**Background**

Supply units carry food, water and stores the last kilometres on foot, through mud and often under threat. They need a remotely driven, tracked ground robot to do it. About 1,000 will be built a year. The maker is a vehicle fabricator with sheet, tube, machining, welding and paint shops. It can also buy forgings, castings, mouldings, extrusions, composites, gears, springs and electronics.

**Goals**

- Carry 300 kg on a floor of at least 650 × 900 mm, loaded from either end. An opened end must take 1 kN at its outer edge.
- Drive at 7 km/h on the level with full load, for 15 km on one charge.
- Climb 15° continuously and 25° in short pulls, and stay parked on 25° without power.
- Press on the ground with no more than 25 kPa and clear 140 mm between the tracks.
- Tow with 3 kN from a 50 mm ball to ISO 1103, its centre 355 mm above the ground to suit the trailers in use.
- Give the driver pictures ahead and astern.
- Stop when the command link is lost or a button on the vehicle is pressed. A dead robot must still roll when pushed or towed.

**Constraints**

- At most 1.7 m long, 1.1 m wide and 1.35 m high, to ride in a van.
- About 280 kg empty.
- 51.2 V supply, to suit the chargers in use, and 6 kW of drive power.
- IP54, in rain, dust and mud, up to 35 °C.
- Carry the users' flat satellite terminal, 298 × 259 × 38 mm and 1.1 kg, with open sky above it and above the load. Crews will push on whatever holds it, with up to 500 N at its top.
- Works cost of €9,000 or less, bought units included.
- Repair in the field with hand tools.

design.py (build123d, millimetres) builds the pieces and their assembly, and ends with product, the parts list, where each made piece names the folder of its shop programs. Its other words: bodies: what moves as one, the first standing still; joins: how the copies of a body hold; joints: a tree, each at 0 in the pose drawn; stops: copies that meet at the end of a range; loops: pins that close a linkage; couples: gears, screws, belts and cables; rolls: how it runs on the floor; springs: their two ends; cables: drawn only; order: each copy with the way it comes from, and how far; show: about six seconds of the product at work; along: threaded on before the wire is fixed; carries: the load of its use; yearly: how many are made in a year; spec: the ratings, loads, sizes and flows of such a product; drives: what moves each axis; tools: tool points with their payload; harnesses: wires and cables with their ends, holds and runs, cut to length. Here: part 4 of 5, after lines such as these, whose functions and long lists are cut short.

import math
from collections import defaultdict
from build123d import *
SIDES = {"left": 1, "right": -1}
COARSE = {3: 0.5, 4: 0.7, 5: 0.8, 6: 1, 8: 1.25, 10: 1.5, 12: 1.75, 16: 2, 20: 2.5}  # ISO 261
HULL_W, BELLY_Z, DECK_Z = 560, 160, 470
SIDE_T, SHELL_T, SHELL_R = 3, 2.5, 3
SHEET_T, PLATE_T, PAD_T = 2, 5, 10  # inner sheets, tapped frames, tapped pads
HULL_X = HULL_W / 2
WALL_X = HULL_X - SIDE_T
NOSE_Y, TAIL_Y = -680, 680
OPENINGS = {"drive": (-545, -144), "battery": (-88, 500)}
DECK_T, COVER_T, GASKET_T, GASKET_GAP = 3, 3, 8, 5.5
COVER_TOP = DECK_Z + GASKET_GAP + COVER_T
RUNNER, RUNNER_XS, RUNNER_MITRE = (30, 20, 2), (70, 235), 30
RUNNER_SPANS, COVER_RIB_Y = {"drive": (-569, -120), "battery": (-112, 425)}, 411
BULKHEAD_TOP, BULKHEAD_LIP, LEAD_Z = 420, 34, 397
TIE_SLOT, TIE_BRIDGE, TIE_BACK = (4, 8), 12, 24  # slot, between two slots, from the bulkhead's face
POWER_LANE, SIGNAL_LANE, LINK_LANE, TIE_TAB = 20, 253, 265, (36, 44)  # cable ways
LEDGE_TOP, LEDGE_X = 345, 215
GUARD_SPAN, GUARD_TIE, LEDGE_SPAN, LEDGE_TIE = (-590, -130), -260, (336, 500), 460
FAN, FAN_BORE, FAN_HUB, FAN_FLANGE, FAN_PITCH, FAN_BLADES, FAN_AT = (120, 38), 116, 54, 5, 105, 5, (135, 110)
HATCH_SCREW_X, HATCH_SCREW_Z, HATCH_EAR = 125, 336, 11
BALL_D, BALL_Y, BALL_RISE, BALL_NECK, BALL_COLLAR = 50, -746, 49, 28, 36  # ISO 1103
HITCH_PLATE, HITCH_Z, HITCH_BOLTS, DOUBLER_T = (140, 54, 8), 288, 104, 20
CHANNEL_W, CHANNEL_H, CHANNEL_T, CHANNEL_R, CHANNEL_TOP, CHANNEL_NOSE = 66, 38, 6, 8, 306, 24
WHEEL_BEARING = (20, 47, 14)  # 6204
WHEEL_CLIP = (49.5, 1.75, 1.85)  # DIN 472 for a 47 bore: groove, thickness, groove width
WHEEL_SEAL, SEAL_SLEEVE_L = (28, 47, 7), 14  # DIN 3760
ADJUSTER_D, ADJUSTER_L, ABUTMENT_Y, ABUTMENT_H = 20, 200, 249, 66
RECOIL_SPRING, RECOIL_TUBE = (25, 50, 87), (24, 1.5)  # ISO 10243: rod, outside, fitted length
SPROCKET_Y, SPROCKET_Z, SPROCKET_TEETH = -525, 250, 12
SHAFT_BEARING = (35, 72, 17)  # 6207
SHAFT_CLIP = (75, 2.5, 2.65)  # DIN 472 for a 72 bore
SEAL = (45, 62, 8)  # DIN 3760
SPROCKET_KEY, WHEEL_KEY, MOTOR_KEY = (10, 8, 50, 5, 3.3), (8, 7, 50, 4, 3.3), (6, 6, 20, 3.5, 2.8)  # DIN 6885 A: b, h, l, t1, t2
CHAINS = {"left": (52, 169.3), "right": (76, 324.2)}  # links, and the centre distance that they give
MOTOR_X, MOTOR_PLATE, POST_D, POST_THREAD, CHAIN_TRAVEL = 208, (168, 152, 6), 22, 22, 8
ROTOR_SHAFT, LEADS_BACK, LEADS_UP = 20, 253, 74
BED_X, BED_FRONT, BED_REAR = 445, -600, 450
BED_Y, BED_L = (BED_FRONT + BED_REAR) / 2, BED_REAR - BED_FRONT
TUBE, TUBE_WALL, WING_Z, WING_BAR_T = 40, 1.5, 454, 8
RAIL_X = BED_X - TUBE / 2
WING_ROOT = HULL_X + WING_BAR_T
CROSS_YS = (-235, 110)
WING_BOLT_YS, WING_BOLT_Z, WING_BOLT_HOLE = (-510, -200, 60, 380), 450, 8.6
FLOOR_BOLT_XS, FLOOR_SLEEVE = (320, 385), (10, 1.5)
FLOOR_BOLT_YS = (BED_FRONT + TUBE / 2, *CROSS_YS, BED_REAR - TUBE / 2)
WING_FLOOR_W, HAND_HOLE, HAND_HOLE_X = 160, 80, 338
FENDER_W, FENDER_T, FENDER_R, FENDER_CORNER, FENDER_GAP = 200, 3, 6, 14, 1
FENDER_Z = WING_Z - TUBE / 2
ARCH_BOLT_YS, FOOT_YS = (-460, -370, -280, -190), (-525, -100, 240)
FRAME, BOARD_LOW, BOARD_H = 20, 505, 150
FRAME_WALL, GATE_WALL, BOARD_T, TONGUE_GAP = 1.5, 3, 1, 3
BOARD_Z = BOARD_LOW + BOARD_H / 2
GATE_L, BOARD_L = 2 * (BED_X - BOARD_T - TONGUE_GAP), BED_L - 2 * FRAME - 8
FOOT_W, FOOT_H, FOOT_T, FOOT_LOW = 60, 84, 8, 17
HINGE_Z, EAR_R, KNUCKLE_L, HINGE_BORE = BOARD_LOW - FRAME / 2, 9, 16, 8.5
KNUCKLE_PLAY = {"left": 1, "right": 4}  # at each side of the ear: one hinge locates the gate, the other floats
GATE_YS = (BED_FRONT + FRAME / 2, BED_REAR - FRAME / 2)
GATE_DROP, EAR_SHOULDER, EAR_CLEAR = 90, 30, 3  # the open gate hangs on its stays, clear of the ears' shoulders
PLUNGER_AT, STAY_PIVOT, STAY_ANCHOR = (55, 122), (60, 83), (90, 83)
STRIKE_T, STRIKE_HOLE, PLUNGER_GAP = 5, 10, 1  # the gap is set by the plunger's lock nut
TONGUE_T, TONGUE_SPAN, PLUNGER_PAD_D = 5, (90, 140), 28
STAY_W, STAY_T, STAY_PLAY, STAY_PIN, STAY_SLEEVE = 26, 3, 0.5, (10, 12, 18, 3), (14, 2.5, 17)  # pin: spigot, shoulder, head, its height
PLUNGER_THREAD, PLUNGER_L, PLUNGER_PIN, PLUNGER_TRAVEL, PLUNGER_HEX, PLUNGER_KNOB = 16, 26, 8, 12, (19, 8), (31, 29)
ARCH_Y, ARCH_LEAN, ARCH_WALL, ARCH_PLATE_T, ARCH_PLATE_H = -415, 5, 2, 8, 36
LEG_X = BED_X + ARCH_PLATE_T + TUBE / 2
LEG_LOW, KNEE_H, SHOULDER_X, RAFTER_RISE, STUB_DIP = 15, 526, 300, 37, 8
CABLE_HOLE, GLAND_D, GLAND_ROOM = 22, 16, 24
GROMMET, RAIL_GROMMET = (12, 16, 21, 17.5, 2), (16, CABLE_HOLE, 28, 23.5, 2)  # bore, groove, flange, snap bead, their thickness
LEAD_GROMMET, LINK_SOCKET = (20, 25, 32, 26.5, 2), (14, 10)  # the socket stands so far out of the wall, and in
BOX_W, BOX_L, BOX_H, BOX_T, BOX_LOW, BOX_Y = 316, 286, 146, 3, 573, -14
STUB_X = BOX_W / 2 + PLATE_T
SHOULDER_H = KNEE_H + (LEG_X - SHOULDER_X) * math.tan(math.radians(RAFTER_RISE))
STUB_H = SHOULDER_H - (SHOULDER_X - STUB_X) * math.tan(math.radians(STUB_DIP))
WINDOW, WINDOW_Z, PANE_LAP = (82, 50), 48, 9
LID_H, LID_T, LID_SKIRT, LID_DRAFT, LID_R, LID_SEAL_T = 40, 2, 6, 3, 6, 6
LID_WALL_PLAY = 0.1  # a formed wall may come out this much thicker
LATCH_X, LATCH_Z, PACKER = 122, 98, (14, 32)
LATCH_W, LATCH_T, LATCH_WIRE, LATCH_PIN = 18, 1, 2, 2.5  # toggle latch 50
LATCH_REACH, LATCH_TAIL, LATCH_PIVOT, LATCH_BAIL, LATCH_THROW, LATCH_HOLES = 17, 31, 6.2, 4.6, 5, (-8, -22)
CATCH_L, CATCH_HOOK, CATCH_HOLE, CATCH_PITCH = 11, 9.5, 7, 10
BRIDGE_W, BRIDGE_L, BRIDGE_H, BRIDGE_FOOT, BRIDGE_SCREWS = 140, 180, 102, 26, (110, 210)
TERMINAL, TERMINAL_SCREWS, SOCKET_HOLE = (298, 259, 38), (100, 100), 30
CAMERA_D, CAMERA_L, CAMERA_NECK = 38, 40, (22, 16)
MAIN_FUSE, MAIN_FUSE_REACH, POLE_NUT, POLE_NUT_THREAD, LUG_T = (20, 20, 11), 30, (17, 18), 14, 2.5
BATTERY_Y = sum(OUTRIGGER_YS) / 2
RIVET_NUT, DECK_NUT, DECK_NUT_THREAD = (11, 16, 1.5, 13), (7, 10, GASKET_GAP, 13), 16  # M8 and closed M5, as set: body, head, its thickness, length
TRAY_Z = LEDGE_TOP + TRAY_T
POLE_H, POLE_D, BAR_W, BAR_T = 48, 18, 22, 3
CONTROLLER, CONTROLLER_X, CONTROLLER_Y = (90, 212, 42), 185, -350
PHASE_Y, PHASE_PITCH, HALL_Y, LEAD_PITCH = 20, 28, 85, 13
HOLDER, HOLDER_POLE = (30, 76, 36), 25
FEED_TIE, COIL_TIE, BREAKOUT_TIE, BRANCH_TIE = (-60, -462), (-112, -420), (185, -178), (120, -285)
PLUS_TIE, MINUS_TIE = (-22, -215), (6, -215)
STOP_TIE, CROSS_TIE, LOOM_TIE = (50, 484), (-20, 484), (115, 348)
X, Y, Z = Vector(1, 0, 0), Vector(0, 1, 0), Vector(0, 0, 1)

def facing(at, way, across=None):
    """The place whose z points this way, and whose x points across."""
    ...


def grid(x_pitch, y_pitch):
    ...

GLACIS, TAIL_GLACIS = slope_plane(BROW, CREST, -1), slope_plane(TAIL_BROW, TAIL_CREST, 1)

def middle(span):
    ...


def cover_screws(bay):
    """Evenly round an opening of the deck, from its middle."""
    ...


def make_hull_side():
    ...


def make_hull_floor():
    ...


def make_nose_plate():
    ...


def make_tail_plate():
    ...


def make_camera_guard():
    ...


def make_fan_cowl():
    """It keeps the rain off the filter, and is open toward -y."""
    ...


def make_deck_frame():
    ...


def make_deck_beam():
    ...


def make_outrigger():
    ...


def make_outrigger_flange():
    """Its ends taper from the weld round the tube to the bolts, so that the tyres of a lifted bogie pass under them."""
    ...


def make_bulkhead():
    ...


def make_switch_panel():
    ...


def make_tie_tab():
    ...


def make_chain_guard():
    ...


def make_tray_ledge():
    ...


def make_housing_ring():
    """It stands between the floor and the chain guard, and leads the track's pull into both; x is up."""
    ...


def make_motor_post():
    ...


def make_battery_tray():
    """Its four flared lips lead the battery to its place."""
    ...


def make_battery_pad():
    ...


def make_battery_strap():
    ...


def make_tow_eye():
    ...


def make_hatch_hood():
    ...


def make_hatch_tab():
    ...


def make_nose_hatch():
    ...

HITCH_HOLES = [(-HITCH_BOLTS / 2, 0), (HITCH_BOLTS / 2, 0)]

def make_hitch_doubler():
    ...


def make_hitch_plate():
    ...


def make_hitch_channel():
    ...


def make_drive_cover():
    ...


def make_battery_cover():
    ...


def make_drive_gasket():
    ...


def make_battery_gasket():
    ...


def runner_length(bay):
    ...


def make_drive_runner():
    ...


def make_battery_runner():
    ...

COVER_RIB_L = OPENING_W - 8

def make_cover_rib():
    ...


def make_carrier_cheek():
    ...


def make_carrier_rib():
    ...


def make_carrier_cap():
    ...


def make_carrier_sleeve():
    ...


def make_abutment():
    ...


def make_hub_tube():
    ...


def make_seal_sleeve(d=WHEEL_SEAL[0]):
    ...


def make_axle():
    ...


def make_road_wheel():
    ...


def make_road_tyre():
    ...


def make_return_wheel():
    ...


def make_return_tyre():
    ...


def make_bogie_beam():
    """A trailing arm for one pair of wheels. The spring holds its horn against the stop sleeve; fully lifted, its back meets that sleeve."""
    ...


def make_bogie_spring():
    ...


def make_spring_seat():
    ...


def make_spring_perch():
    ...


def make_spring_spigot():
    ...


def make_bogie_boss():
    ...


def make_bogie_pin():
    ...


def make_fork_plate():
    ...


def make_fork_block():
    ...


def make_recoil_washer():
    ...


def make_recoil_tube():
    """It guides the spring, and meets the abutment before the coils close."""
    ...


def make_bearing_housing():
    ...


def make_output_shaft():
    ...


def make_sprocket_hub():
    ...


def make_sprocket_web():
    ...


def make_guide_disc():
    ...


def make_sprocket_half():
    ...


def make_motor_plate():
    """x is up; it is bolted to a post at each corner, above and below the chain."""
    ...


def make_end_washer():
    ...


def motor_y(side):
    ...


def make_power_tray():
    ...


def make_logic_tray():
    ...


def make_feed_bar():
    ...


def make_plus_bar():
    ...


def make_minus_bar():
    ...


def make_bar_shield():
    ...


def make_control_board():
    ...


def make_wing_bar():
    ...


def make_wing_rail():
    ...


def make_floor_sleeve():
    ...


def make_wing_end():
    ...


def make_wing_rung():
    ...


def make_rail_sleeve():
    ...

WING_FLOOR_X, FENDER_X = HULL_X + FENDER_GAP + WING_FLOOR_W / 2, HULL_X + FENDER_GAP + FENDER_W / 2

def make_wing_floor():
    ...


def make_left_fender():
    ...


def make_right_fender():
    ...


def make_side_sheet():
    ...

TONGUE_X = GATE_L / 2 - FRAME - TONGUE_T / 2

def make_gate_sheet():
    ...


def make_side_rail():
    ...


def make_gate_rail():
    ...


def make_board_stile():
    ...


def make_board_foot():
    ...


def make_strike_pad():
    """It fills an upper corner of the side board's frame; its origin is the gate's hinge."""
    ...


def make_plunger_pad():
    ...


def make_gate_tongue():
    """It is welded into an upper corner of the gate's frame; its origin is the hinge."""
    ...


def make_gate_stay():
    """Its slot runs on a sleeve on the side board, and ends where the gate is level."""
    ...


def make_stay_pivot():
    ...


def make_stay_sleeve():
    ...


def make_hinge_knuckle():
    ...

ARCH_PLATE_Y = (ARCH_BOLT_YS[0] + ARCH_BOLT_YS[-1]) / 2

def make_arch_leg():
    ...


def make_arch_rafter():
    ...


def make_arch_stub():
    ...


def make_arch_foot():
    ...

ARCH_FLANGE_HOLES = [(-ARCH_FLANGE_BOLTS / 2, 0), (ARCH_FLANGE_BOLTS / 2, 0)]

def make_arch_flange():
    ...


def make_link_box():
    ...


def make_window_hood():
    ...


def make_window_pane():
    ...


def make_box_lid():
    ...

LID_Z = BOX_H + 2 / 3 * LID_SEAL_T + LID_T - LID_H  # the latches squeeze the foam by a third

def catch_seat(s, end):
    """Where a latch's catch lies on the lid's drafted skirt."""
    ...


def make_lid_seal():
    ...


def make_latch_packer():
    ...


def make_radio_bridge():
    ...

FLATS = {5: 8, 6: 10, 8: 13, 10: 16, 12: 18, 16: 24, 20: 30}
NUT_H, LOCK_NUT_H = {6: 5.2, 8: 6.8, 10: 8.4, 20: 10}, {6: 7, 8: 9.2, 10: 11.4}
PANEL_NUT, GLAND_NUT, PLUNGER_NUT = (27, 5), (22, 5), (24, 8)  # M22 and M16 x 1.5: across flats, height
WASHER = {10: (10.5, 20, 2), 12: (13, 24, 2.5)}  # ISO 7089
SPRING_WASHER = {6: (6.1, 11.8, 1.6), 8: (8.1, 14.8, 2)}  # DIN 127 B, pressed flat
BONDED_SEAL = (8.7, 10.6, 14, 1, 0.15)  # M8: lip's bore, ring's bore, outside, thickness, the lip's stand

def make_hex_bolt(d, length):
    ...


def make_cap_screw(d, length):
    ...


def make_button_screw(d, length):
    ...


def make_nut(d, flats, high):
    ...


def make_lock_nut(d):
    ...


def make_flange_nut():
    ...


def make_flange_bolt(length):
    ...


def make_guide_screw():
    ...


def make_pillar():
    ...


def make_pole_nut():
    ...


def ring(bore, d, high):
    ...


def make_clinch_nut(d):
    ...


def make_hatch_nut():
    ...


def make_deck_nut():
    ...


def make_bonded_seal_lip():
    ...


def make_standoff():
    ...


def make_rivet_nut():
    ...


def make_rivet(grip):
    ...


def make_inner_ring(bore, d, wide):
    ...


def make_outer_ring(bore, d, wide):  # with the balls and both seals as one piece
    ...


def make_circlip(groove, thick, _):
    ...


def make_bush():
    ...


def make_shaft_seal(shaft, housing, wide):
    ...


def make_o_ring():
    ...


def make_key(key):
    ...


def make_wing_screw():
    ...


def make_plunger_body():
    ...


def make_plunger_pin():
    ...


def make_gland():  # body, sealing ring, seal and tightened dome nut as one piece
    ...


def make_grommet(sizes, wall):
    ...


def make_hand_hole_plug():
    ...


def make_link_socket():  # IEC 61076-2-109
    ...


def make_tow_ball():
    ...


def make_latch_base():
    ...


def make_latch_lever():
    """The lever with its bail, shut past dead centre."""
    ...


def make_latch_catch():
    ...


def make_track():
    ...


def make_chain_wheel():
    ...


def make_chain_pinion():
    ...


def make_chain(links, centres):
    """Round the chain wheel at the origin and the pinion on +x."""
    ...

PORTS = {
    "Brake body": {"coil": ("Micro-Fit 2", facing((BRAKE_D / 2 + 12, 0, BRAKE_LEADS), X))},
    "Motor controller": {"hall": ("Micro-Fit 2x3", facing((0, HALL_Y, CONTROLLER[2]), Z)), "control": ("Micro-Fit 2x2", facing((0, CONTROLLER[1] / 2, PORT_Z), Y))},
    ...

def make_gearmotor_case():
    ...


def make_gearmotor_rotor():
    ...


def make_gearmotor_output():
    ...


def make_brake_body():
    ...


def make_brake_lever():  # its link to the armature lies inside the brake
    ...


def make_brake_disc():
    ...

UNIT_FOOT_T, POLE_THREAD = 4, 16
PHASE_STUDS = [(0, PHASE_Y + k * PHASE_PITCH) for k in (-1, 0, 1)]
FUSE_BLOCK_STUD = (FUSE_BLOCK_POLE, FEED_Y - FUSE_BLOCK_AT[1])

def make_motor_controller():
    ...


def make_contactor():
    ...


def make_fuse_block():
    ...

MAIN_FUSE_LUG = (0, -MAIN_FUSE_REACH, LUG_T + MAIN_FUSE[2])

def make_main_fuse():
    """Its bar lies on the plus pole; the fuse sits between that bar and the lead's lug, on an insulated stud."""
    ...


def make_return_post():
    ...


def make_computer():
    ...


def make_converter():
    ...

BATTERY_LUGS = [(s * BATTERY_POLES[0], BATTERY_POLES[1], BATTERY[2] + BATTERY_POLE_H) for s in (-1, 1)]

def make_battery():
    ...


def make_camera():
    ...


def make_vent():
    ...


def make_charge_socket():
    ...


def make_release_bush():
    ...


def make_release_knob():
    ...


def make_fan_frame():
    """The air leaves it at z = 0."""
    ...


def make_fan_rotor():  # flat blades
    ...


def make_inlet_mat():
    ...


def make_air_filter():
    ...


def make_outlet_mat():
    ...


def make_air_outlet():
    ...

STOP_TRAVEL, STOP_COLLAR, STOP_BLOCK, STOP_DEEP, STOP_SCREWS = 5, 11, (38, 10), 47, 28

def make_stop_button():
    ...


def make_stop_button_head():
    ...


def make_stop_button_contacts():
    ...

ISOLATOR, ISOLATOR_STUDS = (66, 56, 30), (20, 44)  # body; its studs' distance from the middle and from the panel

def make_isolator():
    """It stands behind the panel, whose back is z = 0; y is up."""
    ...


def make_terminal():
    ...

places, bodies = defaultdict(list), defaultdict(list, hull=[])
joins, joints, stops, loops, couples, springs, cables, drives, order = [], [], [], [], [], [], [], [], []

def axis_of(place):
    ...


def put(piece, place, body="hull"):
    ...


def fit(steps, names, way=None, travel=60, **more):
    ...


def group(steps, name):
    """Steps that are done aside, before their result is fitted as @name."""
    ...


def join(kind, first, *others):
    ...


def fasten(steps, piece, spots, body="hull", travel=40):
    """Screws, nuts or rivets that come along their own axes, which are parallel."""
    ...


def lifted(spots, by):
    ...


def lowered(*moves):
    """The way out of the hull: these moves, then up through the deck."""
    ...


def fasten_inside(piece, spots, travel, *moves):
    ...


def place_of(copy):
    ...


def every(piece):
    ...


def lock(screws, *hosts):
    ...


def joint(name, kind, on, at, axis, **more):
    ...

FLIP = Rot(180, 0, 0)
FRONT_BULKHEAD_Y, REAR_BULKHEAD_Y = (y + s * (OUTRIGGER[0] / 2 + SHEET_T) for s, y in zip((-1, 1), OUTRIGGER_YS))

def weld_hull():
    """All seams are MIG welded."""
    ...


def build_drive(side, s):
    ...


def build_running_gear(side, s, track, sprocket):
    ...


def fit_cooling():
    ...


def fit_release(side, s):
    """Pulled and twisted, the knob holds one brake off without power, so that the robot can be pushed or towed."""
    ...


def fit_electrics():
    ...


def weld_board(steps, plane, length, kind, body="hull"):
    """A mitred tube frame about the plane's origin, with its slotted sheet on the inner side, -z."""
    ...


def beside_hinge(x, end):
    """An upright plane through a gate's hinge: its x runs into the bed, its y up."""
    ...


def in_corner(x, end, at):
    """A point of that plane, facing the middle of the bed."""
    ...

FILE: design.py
def build_wing(side, s):
    out = s * X
    steps = group(order, f"{side} wing")
    rail = fit(steps, put("Wing rail", facing((s * RAIL_X, FLOOR_BOLT_YS[0], WING_Z), s * Z, Y)))
    join("weld", rail, *fasten(steps, "Rail sleeve", [facing((s * BED_X, y, WING_Z), out) for y in ARCH_BOLT_YS + FOOT_YS], travel=60))
    rungs = [put("Wing rung" if y in CROSS_YS else "Wing end", facing((s * WING_ROOT, y, WING_Z), s * (Z if y < 0 else -Z), out)) for y in FLOOR_BOLT_YS]
    join("weld", rail, *fit(steps, rungs, -out))
    fit(steps, join("weld", put("Wing bar", Pos(s * (HULL_X + WING_BAR_T / 2), BED_Y, WING_Z)), *rungs), -out)
    for rung, y in zip(rungs, FLOOR_BOLT_YS):  # dressed flush
        join("weld", rung, *fit(steps, [put("Floor sleeve", Pos(s * x, y, WING_Z)) for x in FLOOR_BOLT_XS], Z))
    fit(steps, put("Rail grommet", facing((s * (BED_X - TUBE), ARCH_Y, WING_Z), out)), -out, 30)
    fit(steps, put("Wing floor", facing((s * WING_FLOOR_X, BED_Y, WING_Z + TUBE / 2 + (1 - s) * SHEET_T / 2), s * Z, out)), Z)
    fit(steps, put(f"{side.title()} fender", Pos(s * FENDER_X, 0, 0)), -Z)
    spots = [(s * x, y) for x in FLOOR_BOLT_XS for y in FLOOR_BOLT_YS]
    fasten(steps, "Button screw M6x55", [Pos(x, y, WING_Z + TUBE / 2 + SHEET_T) for x, y in spots], travel=70)
    fasten(steps, "Lock nut M6", [Pos(x, y, FENDER_Z - FENDER_T) * FLIP for x, y in spots])
    fasten(order, "Link socket", [facing((s * HULL_X, ARCH_Y, WING_Z), out)])
    fasten_inside("Gland nut", [facing((s * WALL_X, ARCH_Y, WING_Z), -out)], 80)
    fit(order, f"@{side} wing", out, 240)
    spots = [facing((s * WALL_X, y, WING_BOLT_Z), -out) for y in WING_BOLT_YS]
    for spot in spots:
        fit(order, [put("Bonded seal ring", spot), put("Bonded seal lip", spot)], **lowered(-80 * out))
    lock(fasten_inside("Flange bolt", lifted(spots, BONDED_SEAL[3]), 80), *every("Wing bar"))

    steps = group(order, f"{side} board")
    (rail, top), stiles, _ = weld_board(steps, facing((s * (BED_X - FRAME / 2), BED_Y, BOARD_Z), out, s * Y), BOARD_L, "Side")
    join("weld", rail, *fit(steps, [put("Board foot", facing((s * BED_X, y, WING_Z - FOOT_LOW + FOOT_H / 2), out, Z)) for y in FOOT_YS], out))
    for end, stile in zip((s, -s), stiles):
        fit(steps, join("weld", put("Strike pad", beside_hinge(s * (BED_X - FRAME + STRIKE_T / 2), end)), stile, top), out)
    fit(order, f"@{side} board", out)
    lock(fasten(order, "Bolt M10x25", [facing((s * (BED_X + FOOT_T), y, WING_Z), out) for y in FOOT_YS]), *every("Rail sleeve"))


def build_gate(name, end):
    gate, y = f"{name} gate", GATE_YS[end > 0]
    # A hand only swings it: shut, its two plungers hold it, and open it hangs on its stays
    joint(gate, "hinge", "hull", (0, y, HINGE_Z), -end * X, range=[0, GATE_DROP], holds_by="hand", after={f"{name} {side} pin": PLUNGER_TRAVEL for side in SIDES})
    steps = group(order, gate)
    (rail, top), stiles, _ = weld_board(steps, facing((0, y, BOARD_Z), end * Y, -end * X), GATE_L, "Gate", gate)
    knuckles = [facing((s * x, y, HINGE_Z), s * way * X) for side, s in SIDES.items() for x, way in ((WALL_X - KNUCKLE_PLAY[side], -1), (HULL_X + KNUCKLE_PLAY[side], 1))]
    join("weld", rail, *fit(steps, [put("Hinge knuckle", knuckle, gate) for knuckle in knuckles], -Z))  # in line on one mandrel, with spacers between them
    face, stays = TONGUE_X - TONGUE_T / 2, {}
    for side, s in SIDES.items():
        tongue = fit(steps, join("weld", put("Gate tongue", beside_hinge(s * TONGUE_X, end), gate), stiles[s == end], top), -end * Y)
        pivot = in_corner(s * face, end, STAY_PIVOT)
        stay = joint(f"{name} {side} stay", "hinge", gate, pivot.position, X)
        stays[side] = fit(steps, put("Gate stay", beside_hinge(s * (face - (STAY_T + STAY_PLAY) / 2), end) * Pos(*STAY_PIVOT), stay), -s * X)
        join("weld", tongue, fit(steps, put("Stay pivot", pivot * FLIP, gate), -s * X), fasten(steps, "Plunger pad", [in_corner(s * face, end, PLUNGER_AT)], gate))
    fit(order, f"@{gate}", end * Y, 300)
    for inner, outer in (knuckles[:2], knuckles[2:]):
        fasten(order, "Cap screw M8x55", [outer * Pos(0, 0, KNUCKLE_L)], gate, 60)
        fit(order, put("Lock nut M8", inner * Pos(0, 0, KNUCKLE_L), gate), path=[20 * axis_of(inner), end * 60 * Y])
    for side, s in SIDES.items():
        anchor = in_corner(s * (BED_X - FRAME), end, STAY_ANCHOR)
        post = fasten(order, "Stay sleeve", lifted([anchor], STAY_SLEEVE[2] / 2))
        fasten(order, "Flange bolt M8x35", lifted([anchor], STAY_SLEEVE[2]))
        fasten(order, "Lock nut M8", [anchor * Pos(0, 0, -STRIKE_T) * FLIP])
        loops.append({"between": [f"{name} {side} stay", "hull"], "type": "slot", "at": in_corner(s * (face - STAY_T / 2), end, STAY_ANCHOR).position, "axis": X, "along": Y})
        stops.append({"joint": gate, "at": GATE_DROP, "between": [stays[side], post]})
        pin = f"{name} {side} pin"
        place, aside = in_corner(s * (BED_X - FRAME - BOARD_T - PLUNGER_GAP - PLUNGER_L), end, PLUNGER_AT), group(order, pin)
        parts = fit(aside, [put("Plunger body", place, gate), put("Plunger pin", place, pin)])
        fit(aside, put("Plunger nut", in_corner(s * (face - TONGUE_T), end, PLUNGER_AT), gate), s * X)
        fit(order, f"@{pin}", -s * X)
        joint(pin, "slide", gate, place.position, -s * X, range=[0, PLUNGER_TRAVEL], holds_by=parts)


ARCH = Location((0, ARCH_Y, WING_Z), (-ARCH_LEAN, 0, 0))
BOX = ARCH * Pos(0, BOX_Y, BOX_LOW)
BRIDGE = BOX * Pos(0, 0, BOX_T)
BOX_CAMERA = BOX * facing((0, -BRIDGE_L / 2, WINDOW_Z), -Y)


def build_arch():
    up, aft = axis_of(ARCH), Plane(ARCH).y_dir
    steps = group(order, "link box")
    box = fit(steps, put("Link box", BOX))  # its four corners are TIG welded shut, but drawn with their root gaps
    fit(steps, join("weld", put("Window hood", BOX * Pos(0, -BOX_L / 2, WINDOW_Z)), box), -aft)
    fit(steps, join("glue", put("Window pane", BOX * facing((0, BOX_T - BOX_L / 2, WINDOW_Z), Y)), box), path=[20 * aft, BOX_H * up])  # in elastic sealant
    levers = {}
    for end in (-1, 1):
        seats = [BOX * facing((s * LATCH_X, end * (BOX_L / 2 + LID_SKIRT), LATCH_Z), end * Y, Z) for s in (-1, 1)]
        fasten(steps, "Latch packer", [seat * Pos(middle(LATCH_HOLES), 0, -LID_SKIRT) for seat in seats])
        for seat in seats:
            _, lever = fit(steps, [put("Latch base", seat), put("Latch lever", seat)], end * aft)
            levers[lever] = end * aft * LATCH_TAIL - up * LATCH_TAIL  # swung open
            fit(steps, [put("Latch rivet", seat * Pos(x, 0, LATCH_T)) for x in LATCH_HOLES], -end * aft, 30)
    for side, s in SIDES.items():
        def along(x, z, rise):
            return ARCH * facing((s * x, 0, z), -s * Y, Vector(-s * math.cos(math.radians(rise)), 0, math.sin(math.radians(rise))))

        aside = group(order, f"{side} arch half")
        chain = [fit(aside, put("Arch foot", facing((s * (BED_X + ARCH_PLATE_T / 2) - ARCH_PLATE_T / 2, ARCH_PLATE_Y, WING_Z), X))),
                 fit(aside, put("Arch leg", along(LEG_X, -LEG_LOW, 90)), s * X),
                 fit(aside, put("Arch rafter", along(LEG_X, KNEE_H, RAFTER_RISE)), up),
                 fit(aside, put("Arch stub", along(SHOULDER_X, SHOULDER_H, -STUB_DIP)), -s * X),
                 fit(aside, put("Arch flange", ARCH * facing((s * BOX_W / 2, 0, STUB_H), s * X)), -s * X)]
        for lower, upper in zip(chain, chain[1:]):
            join("weld", lower, upper)
        fasten(aside, "Gland", [ARCH * facing((s * BOX_W / 2, 0, STUB_H), -s * X)])
        fit(aside, put("Grommet", facing((s * BED_X, ARCH_Y, WING_Z), s * X)), -s * X)
        fit(order, f"@{side} arch half", s * X, 200)  # with its cable in it, whose plug goes ahead through the rail
        lock(fasten(order, "Bolt M10x25", [facing((s * (BED_X + ARCH_PLATE_T), y, WING_Z), s * X) for y in ARCH_BOLT_YS]), *every("Rail sleeve"))
        fit(order, put("Hand hole plug", Pos(s * HAND_HOLE_X, ARCH_Y, WING_Z + TUBE / 2 + SHEET_T)), Z)
        if side == "left":
            fit(order, "@link box", -X)
        fasten(order, "Button screw M6x16", [ARCH * facing((s * STUB_X, y, STUB_H), s * X) for y, _ in ARCH_FLANGE_HOLES])
        fasten(order, "Lock nut M6", [ARCH * facing((s * (BOX_W / 2 - BOX_T), y, STUB_H), -s * X) for y, _ in ARCH_FLANGE_HOLES], travel=20)

    aside = group(order, "radio")
    bridge = fit(aside, put("Radio bridge", BRIDGE))
    join("press", bridge, *fasten(aside, "Clinch nut", [BRIDGE * Pos(x, y, SHEET_T) for x, y in grid(*BRIDGE_SCREWS)], travel=110))
    fasten(aside, "Camera", [BOX_CAMERA])
    fasten(aside, "Panel nut", [BOX_CAMERA * Pos(0, 0, -SHEET_T) * FLIP], travel=25)
    fit(aside, put("Terminal", BRIDGE * Pos(0, 0, BRIDGE_H)), up)
    fasten(aside, "Cap screw M5x10", [BRIDGE * Pos(x, y, BRIDGE_H - SHEET_T) * FLIP for x, y in grid(*TERMINAL_SCREWS)], travel=120)
    fit(order, "@radio", up, 160)
    fasten(order, "Button screw M5x10", [BOX * Pos(x, y, 0) * FLIP for x, y in grid(*BRIDGE_SCREWS)])

    steps = group(order, "lid")
    top = BOX * Pos(0, 0, LID_Z)
    lid = fit(steps, put("Box lid", top))
    fit(steps, join("glue", put("Lid seal", top * Pos(0, 0, LID_H - LID_T - LID_SEAL_T)), lid), -up)
    for end in (-1, 1):
        seats = [top * catch_seat(s, end) for s in (-1, 1)]
        fasten(steps, "Latch catch", seats)
        fasten(steps, "Catch rivet", [seat * Pos(CATCH_HOLE, y * CATCH_PITCH / 2, LATCH_T) for seat in seats for y in (-1, 1)])
    fit(order, "@lid", up, aside=levers)


def close_hull():
    for bay, span in OPENINGS.items():
        deck = Pos(0, middle(span), DECK_Z)
        way = {"path": [Z * 300, Y * 900]}
        fit(order, put(f"{bay.title()} gasket", deck), **way)
        steps = group(order, f"{bay} cover")
        lid = fit(steps, put(f"{bay.title()} cover", deck * Pos(0, 0, GASKET_GAP)))
        start = middle(RUNNER_SPANS[bay]) - runner_length(bay) / 2
        runners = [put(f"{bay.title()} runner", facing((s * x, start, COVER_TOP + RUNNER[0] / 2), X, Y)) for x in RUNNER_XS for s in (-1, 1)]
        join("weld", lid, *fit(steps, runners, Z))  # in short stitches
        if bay == "battery":  # here the runners end over the opening
            fit(steps, join("weld", put("Cover rib", facing((-COVER_RIB_L / 2, COVER_RIB_Y, DECK_Z + GASKET_GAP - RUNNER[0] / 2), Y)), lid), -Z)
        fit(order, f"@{bay} cover", **way)  # seated on the nuts' heads, it squeezes the foam by 2.5 mm
        fasten(order, "Button screw M5x16", [deck * Pos(x, y, DECK_NUT[2] + COVER_T) for x, y in cover_screws(bay)])
    fit(order, put("Nose hatch", Location()), path=[GLACIS.z_dir * (PLATE_T + 1), Y * -120])
    ears = [facing((s * HATCH_SCREW_X, NOSE_Y - SHELL_T, HATCH_SCREW_Z), -Y) for s in (-1, 1)]
    fasten(order, "Spring washer M6", ears)
    fasten(order, "Wing screw", lifted(ears, SPRING_WASHER[6][2]))
    steps = group(order, "hitch")
    base = fit(steps, put("Hitch plate", facing((0, NOSE_Y, HITCH_Z), -Y)))
    fit(steps, join("weld", put("Hitch channel", Pos(0, BALL_Y, CHANNEL_TOP)), base), -Y)
    fit(steps, put("Tow ball", Pos(0, BALL_Y, CHANNEL_TOP)), Z)
    fasten(steps, "Flange nut", [Pos(0, BALL_Y, CHANNEL_TOP - CHANNEL_T) * FLIP])
    fit(order, "@hitch", -Y)
    lock(fasten(order, "Bolt M12x25", [facing((x, NOSE_Y - HITCH_PLATE[2], HITCH_Z), -Y) for x, _ in HITCH_HOLES]), *every("Hitch doubler"))


weld_hull()
for side in ("right", "left"):
    build_running_gear(side, SIDES[side], *build_drive(side, SIDES[side]))
for side in SIDES:
    build_wing(side, SIDES[side])
    fit_release(side, SIDES[side])
fit_cooling()
fit_electrics()
build_arch()
close_hull()
build_gate("nose", -1)
build_gate("tail", 1)


# ---------------------------------------------------------------- Wiring
# Rails
#   48 V drive  battery (200 A, 400 A peak), 200 A fuse on its pole, isolator, fuse block, contactor, copper bars; 151 A, 253 A peak; 35 mm2
#   48 V aux    fuse block (7.5 A) to the converter; 3 A; AWG18. Charging: socket to the fuse block (20 A); 15 A; AWG12
#   +24V        converter (10 A) to J1, F1 (5 A); the board's logic, the fan, and by J6 the computer with its three PoE ports; 3.5 A
#   RUN         24 V by F2 (4 A), the stop button (J2) and the watchdog relay; the enable lines, without which the controllers ramp to rest
#   SAFE        24 V by F2 and relay K2, which drops 1.5 s after RUN; brakes and contactor coil; 2.4 A
# Loads
#   Motors, 74 A, limited to 125 A: each from its controller by three 16 mm2 leads; Hall sensors and thermistor by a screened cable
#   Brakes, 1.05 A: Q1 and Q2, by J3 and J4 and the looms along the walls, which also carry CAN and ENABLE to the controllers
#   Contactor coil, 0.3 A: Q3, by J5. Battery management: CAN, by J7. Fan, 0.8 A: by J9
#   Cameras and satellite terminal: power and data from the computer, by one Cat6 cable each; those in the arch part at the hull's sides

harnesses = []
BATTERY_LEAD_D, LOOM_D, NETWORK_D, PAIR_D = 13, 6, 6, 4


def end(copy, by, mouth, **more):
    """An end of a harness; the mouth's place is given on the piece."""
    at = Plane(place_of(copy) * mouth)
    return {"on": copy, "by": by, "at": at.origin, "out": at.z_dir, "row": at.x_dir, **more}


def plug(copy, port, **more):
    return end(copy, *PORTS[copy.rsplit("-", 1)[0]][port], **more)


def lug(copy, at, out, d=8, z=POLE_H, stud_axis=Z):
    return end(copy, f"ring M{d}", facing((*at, z), out, stud_axis))


def header(ref, **more):
    return {"board": "Control board-1", "ref": ref, **more}


def tie(copy, at, top, d, along=Y):
    return {"tie": copy, "at": (*at, top + d / 2), "along": along}


def lane(x, d):
    """The ties on both bulkheads, and on the tab between them."""
    return {"front": tie("Bulkhead-1", (x, FRONT_BULKHEAD_Y + TIE_BACK), BULKHEAD_TOP, d), "tab": tie(f"Tie tab-{1 + (x < 0)}", (x, BATTERY_Y), BULKHEAD_TOP, d),
            "rear": tie("Bulkhead-2", (x, REAR_BULKHEAD_Y - TIE_BACK), BULKHEAD_TOP, d)}


def harness(name, ends, runs, holds=None, after="Cap screw M8x20-1", **more):
    """Each run lists its stations and guide points; the free lengths between the stations come from FREE."""
    lengths = iter(FREE.get(name, ()))
    runs = [[item for stop in run[:-1] for item in ([stop, next(lengths, 0)] if isinstance(stop, str) else [stop])] + run[-1:] for run in runs]
    cover = more.pop("cover", None)
    harnesses.append({"name": name, "after": after, "ends": ends, "holds": holds or {}, "runs": [{"via": run, "cover": cover} for run in runs] if cover else runs, **more})


def link(name, a, b, wires, *way, holds=None, **more):
    """Wires (net, size and colour, amps) from pin to like pin."""
    harness(name, {"a": a, "b": b}, [["a", *way, "b"]], holds, wires=[[net, f"a.{k}", f"b.{k}", size, amps] for k, (net, size, amps) in enumerate(wires, 1)], **more)


def network(name, a, b, amps, *way, holds=None, **more):
    harness(name, {"a": a, "b": b}, [["a", *way, "b"]], holds, cables=[{"kind": "Cat6", "d": NETWORK_D, "from": "a", "to": "b", "amps": amps}], **more)


def wire_supply():
    red, black = ([(net, f"35 mm2 silicone {colour}", 151)] for net, colour in (("+48V", "red"), ("0V", "black")))
    poles = [lug(copy, (x, y), -Y, z=z) for copy, (x, y, z) in (("Main fuse-1", MAIN_FUSE_LUG), ("Battery-1", BATTERY_LUGS[1]))]
    switch = [lug("Isolator-1", (s * ISOLATOR_STUDS[0], 0), s * X, z=-ISOLATOR_STUDS[1], stud_axis=Y) for s in (-1, 1)]
    plus, minus, feed = (tie("Power tray-1", at, TRAY_Z, BATTERY_LEAD_D) for at in (PLUS_TIE, MINUS_TIE, FEED_TIE))
    through = [[(s * POWER_LANE, FRONT_BULKHEAD_Y + y, LEAD_Z) for y in (BULKHEAD_LIP, -BATTERY_LEAD_D)] for s in (-1, 1)]  # under the lip to the grommets
    link("Battery plus", poles[0], switch[0], red, *through[0], "tie", (-16, -370, 365), "feed", (-80, -530, 378), holds={"tie": plus, "feed": feed}, cover="sleeve")
    link("Battery minus", poles[1], lug("Return post-1", (0, HOLDER_POLE), Y), black, *through[1], "tie", holds={"tie": minus}, cover="sleeve")
    link("Isolator output", switch[1], lug("Fuse block-1", FUSE_BLOCK_STUD, -Y), red)
    link("Charging", end("Charge socket-1", "solder", facing((0, 0, -CAMERA_NECK[1]), -Z), pitch=8), plug("Fuse block-1", "charge"),
         [("CHARGE", "AWG12 silicone red", 15), ("0V", "AWG12 silicone black", 15)])
    link("Board supply", plug("Converter-1", "out"), header("J1"), [("VIN", "AWG16 red", 6), ("GND", "AWG16 black", 6)],
         (115, 492, 385), (80, 455, 400))


def wire_motor(side, s):
    motor, controller = f"Gearmotor case-{1 + (s > 0)}", f"Motor controller-{1 + (s < 0)}"

    def outlet(k):
        return {"on": motor, "by": "lead", "at": (s * (MOTOR_X - LEADS_BACK), motor_y(side) + (k - 1.5) * LEAD_PITCH, SPROCKET_Z + LEADS_UP), "out": Z}

    for k, (phase, colour) in enumerate(zip("UVW", ("yellow", "green", "blue"))):
        link(f"{side.title()} phase {phase}", outlet(k), lug(controller, PHASE_STUDS[k], s * X, 6), [(phase, f"16 mm2 silicone {colour}", 74)])
    cores = zip(("+5V", "HALL_A", "HALL_B", "HALL_C", "TEMP", "HALL_0V"), ("red", "yellow", "green", "blue", "white", "black"))
    harness(f"{side.title()} Hall cable", {"a": outlet(3), "b": plug(controller, "hall")}, [["a", (-s * 140, CONTROLLER_Y + HALL_Y - s * 12, 442), "b"]],
            cables=[{"kind": "6x0.14 screened cable", "d": 4.6, "from": "a", "to": "b", "cores": [[net, str(k), str(k), colour, 0.03] for k, (net, colour) in enumerate(cores, 1)]}])


def wire_loom(side, s):
    """From the board along the far wall to one drive; the left drive's loom also serves the contactor, the right one's the converter."""
    brake = "BRAKE_L" if s > 0 else "BRAKE_R"
    ends = {"board": header("J3" if s > 0 else "J4", keyed="each loom comes from its own wall"), "controller": plug(f"Motor controller-{1 + (s < 0)}", "control"),
            "brake": plug(f"Brake body-{1 + (s > 0)}", "coil")}
    holds = {**lane(-s * SIGNAL_LANE, LOOM_D), **{name: tie("Power tray-1", (-s * x, y), TRAY_Z, LOOM_D) for name, (x, y) in (("breakout", BREAKOUT_TIE), ("branch", BRANCH_TIE))}}
    runs = [["rear", "tab", "front", (-s * 232, -132, 422), (-s * 200, -152, 385), "breakout", "controller"], ["breakout", "branch"]]
    wires = [["SAFE", "board.1", "brake.1", "AWG22 red", 1.05], [brake, "board.2", "brake.2", "AWG22 brown", 1.05]]
    wires += [[net, f"board.{k + 2}", f"controller.{k}", f"AWG22 {colour}", 0.05]
              for k, (net, colour) in enumerate([("CANH", "yellow"), ("CANL", "green"), ("GND", "black"), ("ENABLE", "white")], 1)]
    if s > 0:
        ends |= {"driver": header("J5"), "coil": plug("Contactor-1", "coil", keyed="the brake's branch is too short to reach it")}
        holds |= {"fork": {"at": (-85, 350, 405), "along": X}, "tray": tie("Power tray-1", COIL_TIE, TRAY_Z, PAIR_D)}
        runs += [["board", "fork", (-215, 350, 420), "rear"], ["driver", "fork"], ["branch", "brake"], ["branch", (-128, -360, 354), "tray", "coil"]]
        wires += [["SAFE", "driver.1", "coil.1", "AWG22 red", 0.3], ["CONTACTOR", "driver.2", "coil.2", "AWG22 violet", 0.3]]
    else:
        ends |= {"fuse": plug("Fuse block-1", "aux"), "converter": plug("Converter-1", "in")}
        holds["tray"] = tie("Logic tray-1", LOOM_TIE, TRAY_Z, LOOM_D, X)
        runs += [["board", (75, 355, 385), "tray", (225, 350, 405), "rear"], ["rear", (240, 335, 428), (215, 360, 400), "converter"], ["breakout", (125, -205, 362), "brake"], ["branch", "fuse"]]
        wires += [["AUX", "fuse.1", "converter.1", "AWG18 orange", 3], ["0V", "fuse.2", "converter.2", "AWG18 black", 3]]
    harness(f"{side.title()} drive loom", ends, runs, holds, cover="braid", wires=wires)  # the CAN pair is twisted inside the braid


def wire_logic():
    can = [("CANH", "AWG22 yellow", 0.05), ("CANL", "AWG22 green", 0.05)]
    link("Computer supply", header("J6"), plug("Computer-1", "supply"), [("+24V", "AWG20 red", 2.7), ("GND", "AWG20 black", 2.7), *can],
         (-55, 455, 402), (-88, 495, 380), cover="twisted")
    link("Battery CAN", header("J7"), plug("Battery-1", "can"), [*can, ("GND", "AWG22 black", 0.05)], "tie", holds={"tie": lane(POWER_LANE, PAIR_D)["rear"]}, cover="twisted")
    link("Stop button", header("J2"), end("Stop button contacts-1", "ferrule", facing((0, 0, -STOP_DEEP), -Z), pitch=STOP_SCREWS),
         [("STOP_FEED", "AWG20 red", 0.1), ("STOP_BACK", "AWG20 orange", 0.1)], "tie", holds={"tie": tie("Logic tray-1", STOP_TIE, TRAY_Z, PAIR_D)})
    link("Fan", header("J9"), end("Fan frame-1", "lead", facing((-FAN[0] / 2, 0, FAN_FLANGE / 2), -X)), [("+24V", "AWG22 red", 0.8), ("GND", "AWG22 black", 0.8)], cover="sleeve")
    network("Tail camera", plug("Computer-1", "tail"), plug("Camera-1", "net"), 0.1)


def wire_arch(side, s):
    """The terminal's line on the left, the camera's on the right: the socket's own lead inside the hull, then a cable up the arch's leg."""
    k = 1 + (s < 0)
    socket, (out, back) = f"Link socket-{k}", LINK_SOCKET
    holds = {**lane(s * LINK_LANE, NETWORK_D), "ledge": tie(f"Tray ledge-{k}", (s * LINK_LANE, LEDGE_TIE), LEDGE_TOP, NETWORK_D),
             "guard": tie(f"Chain guard-{k}", (s * LINK_LANE, GUARD_TIE), LEDGE_TOP, NETWORK_D)}
    way = [(-220, 535, 356)]
    if s > 0:
        holds["cross"] = tie("Logic tray-1", CROSS_TIE, TRAY_Z, NETWORK_D, X)
        way = [(-98, 535, 356), "cross", (50, 505, 360), (200, 535, 350)]
    network(f"{side.title()} link lead", plug("Computer-1", side, fitted_in_place=True), end(socket, "lead", facing((0, 0, -back), -Z)), 0.9 if s > 0 else 0.1,
            *way, "ledge", "rear", "tab", "front", "guard", (s * 235, ARCH_Y + 25, 430), holds=holds)

    # Drawn up through the loose half of the arch on the bench; then its gland is tightened and its upper plug crimped on
    seal = Plane(place_of(f"Gland-{k}") * Pos(0, 0, 15))
    tubes = [(RAIL_X, -3), (BED_X, -1), (LEG_X, 10), (LEG_X + 4, TUBE), *[(LEG_X, z) for z in range(2 * TUBE, KNEE_H, 2 * TUBE)], (LEG_X - 6, KNEE_H - 3),
             (middle((LEG_X, SHOULDER_X)), middle((KNEE_H, SHOULDER_H))), (SHOULDER_X, SHOULDER_H - 5)]
    network(f"{side.title()} arch cable", end(socket, "M12 8", facing((0, 0, out), Z), after=f"@{side} arch half"),
            plug("Terminal-1" if s > 0 else "Camera-2", "net", fitted_in_place=True), 0.9 if s > 0 else 0.1,
            *[(ARCH * Pos(s * x, 0, z)).position for x, z in tubes], "box", *[(BOX * Pos(*point)).position for point in SERVICE_LOOPS[side]],
            holds={"box": {"by": f"Gland-{k}", "at": seal.origin, "along": seal.z_dir}}, after=f"Grommet-{k}")


# Coiled in the link box, these let the radio be plugged in while it is held clear above the rim
SERVICE_LOOPS = {"left": [(70, 40, 40), (0, 68, 18), (-80, 52, 10), (-110, 0, 10), (-80, -50, 10), (0, -52, 10), (45, -25, 14), (20, 0, 35)],
                 "right": [(-70, -10, 78), (0, -30, 84), (80, -30, 86), (110, 20, 86), (70, 66, 76), (-20, 68, 60), (-55, 35, 50), (-22, -12, 48)]}


FREE = {
    "Battery plus": [245, 265, 145], "Battery minus": [272, 152], "Stop button": [64, 170], "Fan": [165],
    "Isolator output": [113], "Charging": [80], "Board supply": [130],
    "Computer supply": [135], "Battery CAN": [105, 150], "Tail camera": [260],
    "Left phase U": [175], "Left phase V": [175], "Left phase W": [180], "Left Hall cable": [255],
    "Right phase U": [240], "Right phase V": [230], "Right phase W": [215], "Right Hall cable": [260],
    "Left drive loom": [200, 200, 155, 65, 135, 65, 205, 90, 102, 140, 105], "Right drive loom": [200, 200, 155, 65, 135, 85, 190, 168, 132, 110],
    "Left link lead": [180, 340, 185, 200, 200, 190, 222], "Right link lead": [165, 185, 200, 200, 190, 222],
    "Left arch cable": [1045, 560], "Right arch cable": [1045, 580],
}

wire_supply()
wire_logic()
for side in SIDES:
    wire_motor(side, SIDES[side])
    wire_loom(side, SIDES[side])
    wire_arch(side, SIDES[side])


def copies(piece, part):
    return [place * part for place in places[piece]]


if __name__ == "__main__":
    assembly = Compound(children=[
        *copies("Hull side", make_hull_side()),  # Hull side
        *copies("Hull floor", make_hull_floor()),  # Hull floor
        *copies("Nose plate", make_nose_plate()),  # Nose plate
        *copies("Tail plate", make_tail_plate()),  # Tail plate
        *copies("Camera guard", make_camera_guard()),  # Camera guard
        *copies("Fan cowl", make_fan_cowl()),  # Fan cowl
        *copies("Deck frame", make_deck_frame()),  # Deck frame
        *copies("Deck beam", make_deck_beam()),  # Deck beam
        *copies("Outrigger", make_outrigger()),  # Outrigger
        *copies("Outrigger flange", make_outrigger_flange()),  # Outrigger flange
        *copies("Bulkhead", make_bulkhead()),  # Bulkhead
        *copies("Switch panel", make_switch_panel()),  # Switch panel
        *copies("Chain guard", make_chain_guard()),  # Chain guard
        *copies("Tray ledge", make_tray_ledge()),  # Tray ledge
        *copies("Tie tab", make_tie_tab()),  # Tie tab
        *copies("Housing ring", make_housing_ring()),  # Housing ring
        *copies("Motor post", make_motor_post()),  # Motor post
        *copies("Battery tray", make_battery_tray()),  # Battery tray
        *copies("Battery pad", make_battery_pad()),  # Battery pad
        *copies("Battery strap", make_battery_strap()),  # Battery strap
        *copies("Tow eye", make_tow_eye()),  # Tow eye
        *copies("Hatch hood", make_hatch_hood()),  # Hatch hood
        *copies("Hatch tab", make_hatch_tab()),  # Hatch tab
        *copies("Nose hatch", make_nose_hatch()),  # Nose hatch
        *copies("Hitch doubler", make_hitch_doubler()),  # Hitch doubler
        *copies("Hitch plate", make_hitch_plate()),  # Hitch plate
        *copies("Hitch channel", make_hitch_channel()),  # Hitch channel
        *copies("Drive cover", make_drive_cover()),  # Drive cover
        *copies("Battery cover", make_battery_cover()),  # Battery cover
        *copies("Drive runner", make_drive_runner()),  # Drive runner
        *copies("Battery runner", make_battery_runner()),  # Battery runner
        *copies("Cover rib", make_cover_rib()),  # Cover rib
        *copies("Drive gasket", make_drive_gasket()),  # Drive gasket
        *copies("Battery gasket", make_battery_gasket()),  # Battery gasket
        *copies("Carrier cheek", make_carrier_cheek()),  # Carrier cheek
        *copies("Carrier rib", make_carrier_rib()),  # Carrier rib
        *copies("Carrier cap", make_carrier_cap()),  # Carrier cap
        *copies("Carrier sleeve", make_carrier_sleeve()),  # Carrier sleeve
        *copies("Abutment", make_abutment()),  # Abutment
        *copies("Hub tube", make_hub_tube()),  # Hub tube
        *copies("Axle", make_axle()),  # Axle
        *copies("Seal sleeve", make_seal_sleeve()),  # Seal sleeve
        *copies("Road wheel", make_road_wheel()),  # Road wheel
        *copies("Road tyre", make_road_tyre()),  # Road tyre
        *copies("Return wheel", make_return_wheel()),  # Return wheel
        *copies("Return tyre", make_return_tyre()),  # Return tyre
        *copies("Bogie beam", make_bogie_beam()),  # Bogie beam
        *copies("Bogie boss", make_bogie_boss()),  # Bogie boss
        *copies("Bogie pin", make_bogie_pin()),  # Bogie pin
        *copies("Bogie spring", make_bogie_spring()),  # Bogie spring
        *copies("Spring seat", make_spring_seat()),  # Spring seat
        *copies("Spring perch", make_spring_perch()),  # Spring perch
        *copies("Spring spigot", make_spring_spigot()),  # Spring spigot
        *copies("Fork plate", make_fork_plate()),  # Fork plate
        *copies("Fork block", make_fork_block()),  # Fork block
        *copies("Recoil washer", make_recoil_washer()),  # Recoil washer
        *copies("Recoil tube", make_recoil_tube()),  # Recoil tube
        *copies("Bearing housing", make_bearing_housing()),  # Bearing housing
        *copies("Output shaft", make_output_shaft()),  # Output shaft
        *copies("Sprocket hub", make_sprocket_hub()),  # Sprocket hub
        *copies("Sprocket web", make_sprocket_web()),  # Sprocket web
        *copies("Guide disc", make_guide_disc()),  # Guide disc
        *copies("Sprocket half", make_sprocket_half()),  # Sprocket half
        *copies("Motor plate", make_motor_plate()),  # Motor plate
        *copies("End washer", make_end_washer()),  # End washer
        *copies("Power tray", make_power_tray()),  # Power tray
        *copies("Logic tray", make_logic_tray()),  # Logic tray
        *copies("Feed bar", make_feed_bar()),  # Feed bar
        *copies("Plus bar", make_plus_bar()),  # Plus bar
        *copies("Minus bar", make_minus_bar()),  # Minus bar
        *copies("Bar shield", make_bar_shield()),  # Bar shield
        *copies("Control board", make_control_board()),  # Control board
        *copies("Wing bar", make_wing_bar()),  # Wing bar
        *copies("Wing rail", make_wing_rail()),  # Wing rail
        *copies("Wing end", make_wing_end()),  # Wing end
        *copies("Wing rung", make_wing_rung()),  # Wing rung
        *copies("Rail sleeve", make_rail_sleeve()),  # Rail sleeve
        *copies("Floor sleeve", make_floor_sleeve()),  # Floor sleeve
        *copies("Wing floor", make_wing_floor()),  # Wing floor
        *copies("Left fender", make_left_fender()),  # Left fender
        *copies("Right fender", make_right_fender()),  # Right fender
        *copies("Side sheet", make_side_sheet()),  # Side sheet
        *copies("Gate sheet", make_gate_sheet()),  # Gate sheet
        *copies("Side rail", make_side_rail()),  # Side rail

        *copies("Gate rail", make_gate_rail()),  # Gate rail
        *copies("Board stile", make_board_stile()),  # Board stile
        *copies("Board foot", make_board_foot()),  # Board foot
        *copies("Strike pad", make_strike_pad()),  # Strike pad
        *copies("Plunger pad", make_plunger_pad()),  # Plunger pad
        *copies("Gate tongue", make_gate_tongue()),  # Gate tongue
        *copies("Gate stay", make_gate_stay()),  # Gate stay
        *copies("Stay pivot", make_stay_pivot()),  # Stay pivot
        *copies("Stay sleeve", make_stay_sleeve()),  # Stay sleeve
        *copies("Hinge knuckle", make_hinge_knuckle()),  # Hinge knuckle
        *copies("Arch leg", make_arch_leg()),  # Arch leg
        *copies("Arch rafter", make_arch_rafter()),  # Arch rafter
        *copies("Arch stub", make_arch_stub()),  # Arch stub
        *copies("Arch foot", make_arch_foot()),  # Arch foot
        *copies("Arch flange", make_arch_flange()),  # Arch flange
        *copies("Link box", make_link_box()),  # Link box
        *copies("Window hood", make_window_hood()),  # Window hood
        *copies("Window pane", make_window_pane()),  # Window pane
        *copies("Box lid", make_box_lid()),  # Box lid
        *copies("Lid seal", make_lid_seal()),  # Lid seal
        *copies("Latch packer", make_latch_packer()),  # Latch packer
        *copies("Radio bridge", make_radio_bridge()),  # Radio bridge
        *copies("Cap screw M3x8", make_cap_screw(3, 8)),  # Cap screw M3x8
        *copies("Cap screw M4x50", make_cap_screw(4, 50)),  # Cap screw M4x50
        *copies("Cap screw M5x10", make_cap_screw(5, 10)),  # Cap screw M5x10
        *copies("Cap screw M5x60", make_cap_screw(5, 60)),  # Cap screw M5x60
        *copies("Cap screw M8x20", make_cap_screw(8, 20)),  # Cap screw M8x20
        *copies("Cap screw M8x55", make_cap_screw(8, 55)),  # Cap screw M8x55
        *copies("Cap screw M10x25", make_cap_screw(10, 25)),  # Cap screw M10x25
        *copies("Cap screw M10x110", make_cap_screw(10, 110)),  # Cap screw M10x110
        *copies("Cap screw M12x90", make_cap_screw(12, 90)),  # Cap screw M12x90
        *copies("Button screw M5x10", make_button_screw(5, 10)),  # Button screw M5x10
        *copies("Button screw M5x16", make_button_screw(5, 16)),  # Button screw M5x16
        *copies("Button screw M6x16", make_button_screw(6, 16)),  # Button screw M6x16
        *copies("Button screw M6x55", make_button_screw(6, 55)),  # Button screw M6x55
        *copies("Bolt M8x16", make_hex_bolt(8, 16)),  # Bolt M8x16
        *copies("Bolt M8x20", make_hex_bolt(8, 20)),  # Bolt M8x20
        *copies("Bolt M10x25", make_hex_bolt(10, 25)),  # Bolt M10x25
        *copies("Bolt M12x25", make_hex_bolt(12, 25)),  # Bolt M12x25
        *copies("Bolt M20x200", make_hex_bolt(ADJUSTER_D, ADJUSTER_L)),  # Bolt M20x200
        *copies("Guide screw", make_guide_screw()),  # Guide screw
        *copies("Recoil spring", ring(*RECOIL_SPRING)),  # Recoil spring
        *copies("Lock nut M6", make_lock_nut(6)),  # Lock nut M6
        *copies("Lock nut M8", make_lock_nut(8)),  # Lock nut M8
        *copies("Lock nut M10", make_lock_nut(10)),  # Lock nut M10
        *copies("Thin nut M20", make_nut(ADJUSTER_D, FLATS[ADJUSTER_D], NUT_H[ADJUSTER_D])),  # Thin nut M20
        *copies("Flange nut", make_flange_nut()),  # Flange nut
        *copies("Panel nut", make_nut(CAMERA_NECK[0], *PANEL_NUT)),  # Panel nut
        *copies("Clinch nut", make_clinch_nut(5)),  # Clinch nut
        *copies("Hatch nut", make_hatch_nut()),  # Hatch nut
        *copies("Standoff", make_standoff()),  # Standoff
        *copies("Rivet nut", make_rivet_nut()),  # Rivet nut
        *copies("Latch rivet", make_rivet(LATCH_T + LID_SKIRT + BOX_T)),  # Latch rivet
        *copies("Catch rivet", make_rivet(LATCH_T + LID_WALL_PLAY + LID_T)),  # Catch rivet
        *copies("Wheel bearing inner ring", make_inner_ring(*WHEEL_BEARING)),  # Wheel bearing inner ring
        *copies("Wheel bearing outer ring", make_outer_ring(*WHEEL_BEARING)),  # Wheel bearing outer ring
        *copies("Shaft bearing inner ring", make_inner_ring(*SHAFT_BEARING)),  # Shaft bearing inner ring
        *copies("Shaft bearing outer ring", make_outer_ring(*SHAFT_BEARING)),  # Shaft bearing outer ring
        *copies("Wheel circlip", make_circlip(*WHEEL_CLIP)),  # Wheel circlip
        *copies("Shaft circlip", make_circlip(*SHAFT_CLIP)),  # Shaft circlip
        *copies("Bogie bush", make_bush()),  # Bogie bush
        *copies("Shaft seal", make_shaft_seal(*SEAL)),  # Shaft seal
        *copies("Wheel seal", make_shaft_seal(*WHEEL_SEAL)),  # Wheel seal
        *copies("Housing O-ring", make_o_ring()),  # Housing O-ring
        *copies("Sprocket key", make_key(SPROCKET_KEY)),  # Sprocket key
        *copies("Chain wheel key", make_key(WHEEL_KEY)),  # Chain wheel key
        *copies("Motor key", make_key(MOTOR_KEY)),  # Motor key
        *copies("Wing screw", make_wing_screw()),  # Wing screw
        *copies("Plunger body", make_plunger_body()),  # Plunger body
        *copies("Plunger pin", make_plunger_pin()),  # Plunger pin
        *copies("Gland", make_gland()),  # Gland
        *copies("Grommet", make_grommet(GROMMET, ARCH_PLATE_T)),  # Grommet
        *copies("Tow ball", make_tow_ball()),  # Tow ball
        *copies("Latch base", make_latch_base()),  # Latch base
        *copies("Latch lever", make_latch_lever()),  # Latch lever
        *copies("Latch catch", make_latch_catch()),  # Latch catch
        *copies("Track", make_track()),  # Track
        *copies("Chain wheel", make_chain_wheel()),  # Chain wheel
        *copies("Chain pinion", make_chain_pinion()),  # Chain pinion
        *copies("Left chain", make_chain(*CHAINS["left"])),  # Left chain
        *copies("Right chain", make_chain(*CHAINS["right"])),  # Right chain
        *copies("Gearmotor case", make_gearmotor_case()),  # Gearmotor case
        *copies("Gearmotor rotor", make_gearmotor_rotor()),  # Gearmotor rotor
        *copies("Gearmotor output", make_gearmotor_output()),  # Gearmotor output
        *copies("Brake body", make_brake_body()),  # Brake body
        *copies("Brake disc", make_brake_disc()),  # Brake disc
        *copies("Brake lever", make_brake_lever()),  # Brake lever
        *copies("Release bush", make_release_bush()),  # Release bush
        *copies("Release knob", make_release_knob()),  # Release knob
        *copies("Fan frame", make_fan_frame()),  # Fan frame
        *copies("Fan rotor", make_fan_rotor()),  # Fan rotor
        *copies("Air filter", make_air_filter()),  # Air filter
        *copies("Inlet mat", make_inlet_mat()),  # Inlet mat
        *copies("Air outlet", make_air_outlet()),  # Air outlet
        *copies("Outlet mat", make_outlet_mat()),  # Outlet mat
        *copies("Motor controller", make_motor_controller()),  # Motor controller
        *copies("Contactor", make_contactor()),  # Contactor
        *copies("Fuse block", make_fuse_block()),  # Fuse block
        *copies("Main fuse", make_main_fuse()),  # Main fuse
        *copies("Pole nut", make_pole_nut()),  # Pole nut
        *copies("Pillar", make_pillar()),  # Pillar
        *copies("Return post", make_return_post()),  # Return post
        *copies("Computer", make_computer()),  # Computer
        *copies("Converter", make_converter()),  # Converter
        *copies("Battery", make_battery()),  # Battery
        *copies("Camera", make_camera()),  # Camera
        *copies("Vent", make_vent()),  # Vent
        *copies("Charge socket", make_charge_socket()),  # Charge socket
        *copies("Stop button", make_stop_button()),  # Stop button
        *copies("Stop button head", make_stop_button_head()),  # Stop button head
        *copies("Isolator", make_isolator()),  # Isolator
        *copies("Terminal", make_terminal()),  # Terminal
        *copies("Stop button contacts", make_stop_button_contacts()),  # Stop button contacts
        *copies("Washer M10", ring(*WASHER[10])),  # Washer M10
        *copies("Washer M12", ring(*WASHER[12])),  # Washer M12
        *copies("Spring washer M6", ring(*SPRING_WASHER[6])),  # Spring washer M6
        *copies("Spring washer M8", ring(*SPRING_WASHER[8])),  # Spring washer M8
        *copies("Flange bolt", make_flange_bolt(16)),  # Flange bolt
        *copies("Flange bolt M8x35", make_flange_bolt(35)),  # Flange bolt M8x35
        *copies("Bonded seal ring", ring(*BONDED_SEAL[1:4])),  # Bonded seal ring
        *copies("Bonded seal lip", make_bonded_seal_lip()),  # Bonded seal lip
        *copies("Deck nut", make_deck_nut()),  # Deck nut
        *copies("Gland nut", make_nut(GLAND_D, *GLAND_NUT)),  # Gland nut
        *copies("Plunger nut", make_nut(PLUNGER_THREAD, *PLUNGER_NUT)),  # Plunger nut
        *copies("Rail grommet", make_grommet(RAIL_GROMMET, TUBE_WALL)),  # Rail grommet
        *copies("Lead grommet", make_grommet(LEAD_GROMMET, SHEET_T)),  # Lead grommet
        *copies("Hand hole plug", make_hand_hole_plug()),  # Hand hole plug
        *copies("Link socket", make_link_socket()),  # Link socket
    ])

S235, S355, C45, EPDM = "mild steel S235", "structural steel S355", "steel C45", "rubber EPDM"
FOAM = "foam"  # closed-cell EPDM
AL5052, A380 = "aluminium 5052-H32", "aluminium A380"
GREEN, BLACK, ZINC = "#3b4e38 paint", "#232426 paint", "zinc steel"
GEARMOTOR = "brushless gear motor 48 V 3 kW 4800 rpm (6000 running light), fan-cooled, planetary gearbox 10:1, Hall sensors and thermistor"
BRAKE = "spring-applied brake 8 N m, 24 V 25 W, 6000 rpm, bore 20, with flange and hand release"
PULL_CABLE = "twist-lock pull knob M22 with Bowden cable, stroke 10, sealed"
BLOWER = "axial fan 120 x 120 x 38, 24 V 19 W, 300 m3/h, IP55"
INLET_FILTER = "fan filter 125 x 125 with finger guard, slide-out mat and brass inserts, IP54"
OUTLET_FILTER = "snap-in exhaust filter 109 x 109 with mat, for a 92 x 92 cut-out, IP54"
SEALING_WASHER = "bonded seal M8, 8.7 x 14 x 1, nitrile, 400 bar"
LATCH = "toggle latch 50 x 18, wire bail, 300 N"
PLUNGER = "index plunger M16x1.5, pin 8, travel 12, with rest position"
STOP_SWITCH = "emergency stop button 22 mm, 40 mm head, twist release, 1 NC, 24 V 5 A"


def made(piece, material, finish):
    return {piece: {"folder": piece.lower().replace(" ", "_"), "material": material, "finish": finish}}


def bought(name, material, finish, grams, *threads, **more):
    return {"bought": name, "material": material, "finish": finish, "grams": grams, **({"threads": threads} if threads else {}), **more}


def tapped(d, mouth, depth, pitch=None):
    return {"male": False, "d": d, "pitch": pitch or COARSE[d], "from": mouth, "to": Vector(mouth) + Z * depth}


def threaded(d, start, end, pitch=None):
    return {"male": True, "d": d, "pitch": pitch or COARSE[d], "from": Z * start, "to": Z * end}


def pole_threads(poles):
    return [tapped(8, (x, y, POLE_H), -POLE_THREAD) for x, y in poles]


def stud_thread(seat):
    return {**tapped(8, seat, POLE_NUT_THREAD), "male": True}


NECK = threaded(CAMERA_NECK[0], 0, -CAMERA_NECK[1], 1.5)

product = {
    "name": "Tracked supply robot",
    "yearly": 1000,
    "pieces": {
        **made("Hull side", S355, GREEN),
        **made("Hull floor", S235, GREEN),
        **made("Nose plate", S235, GREEN),
        **made("Tail plate", S235, GREEN),
        **made("Camera guard", S355, GREEN),
        **made("Fan cowl", S235, GREEN),
        **made("Deck frame", S235, GREEN),
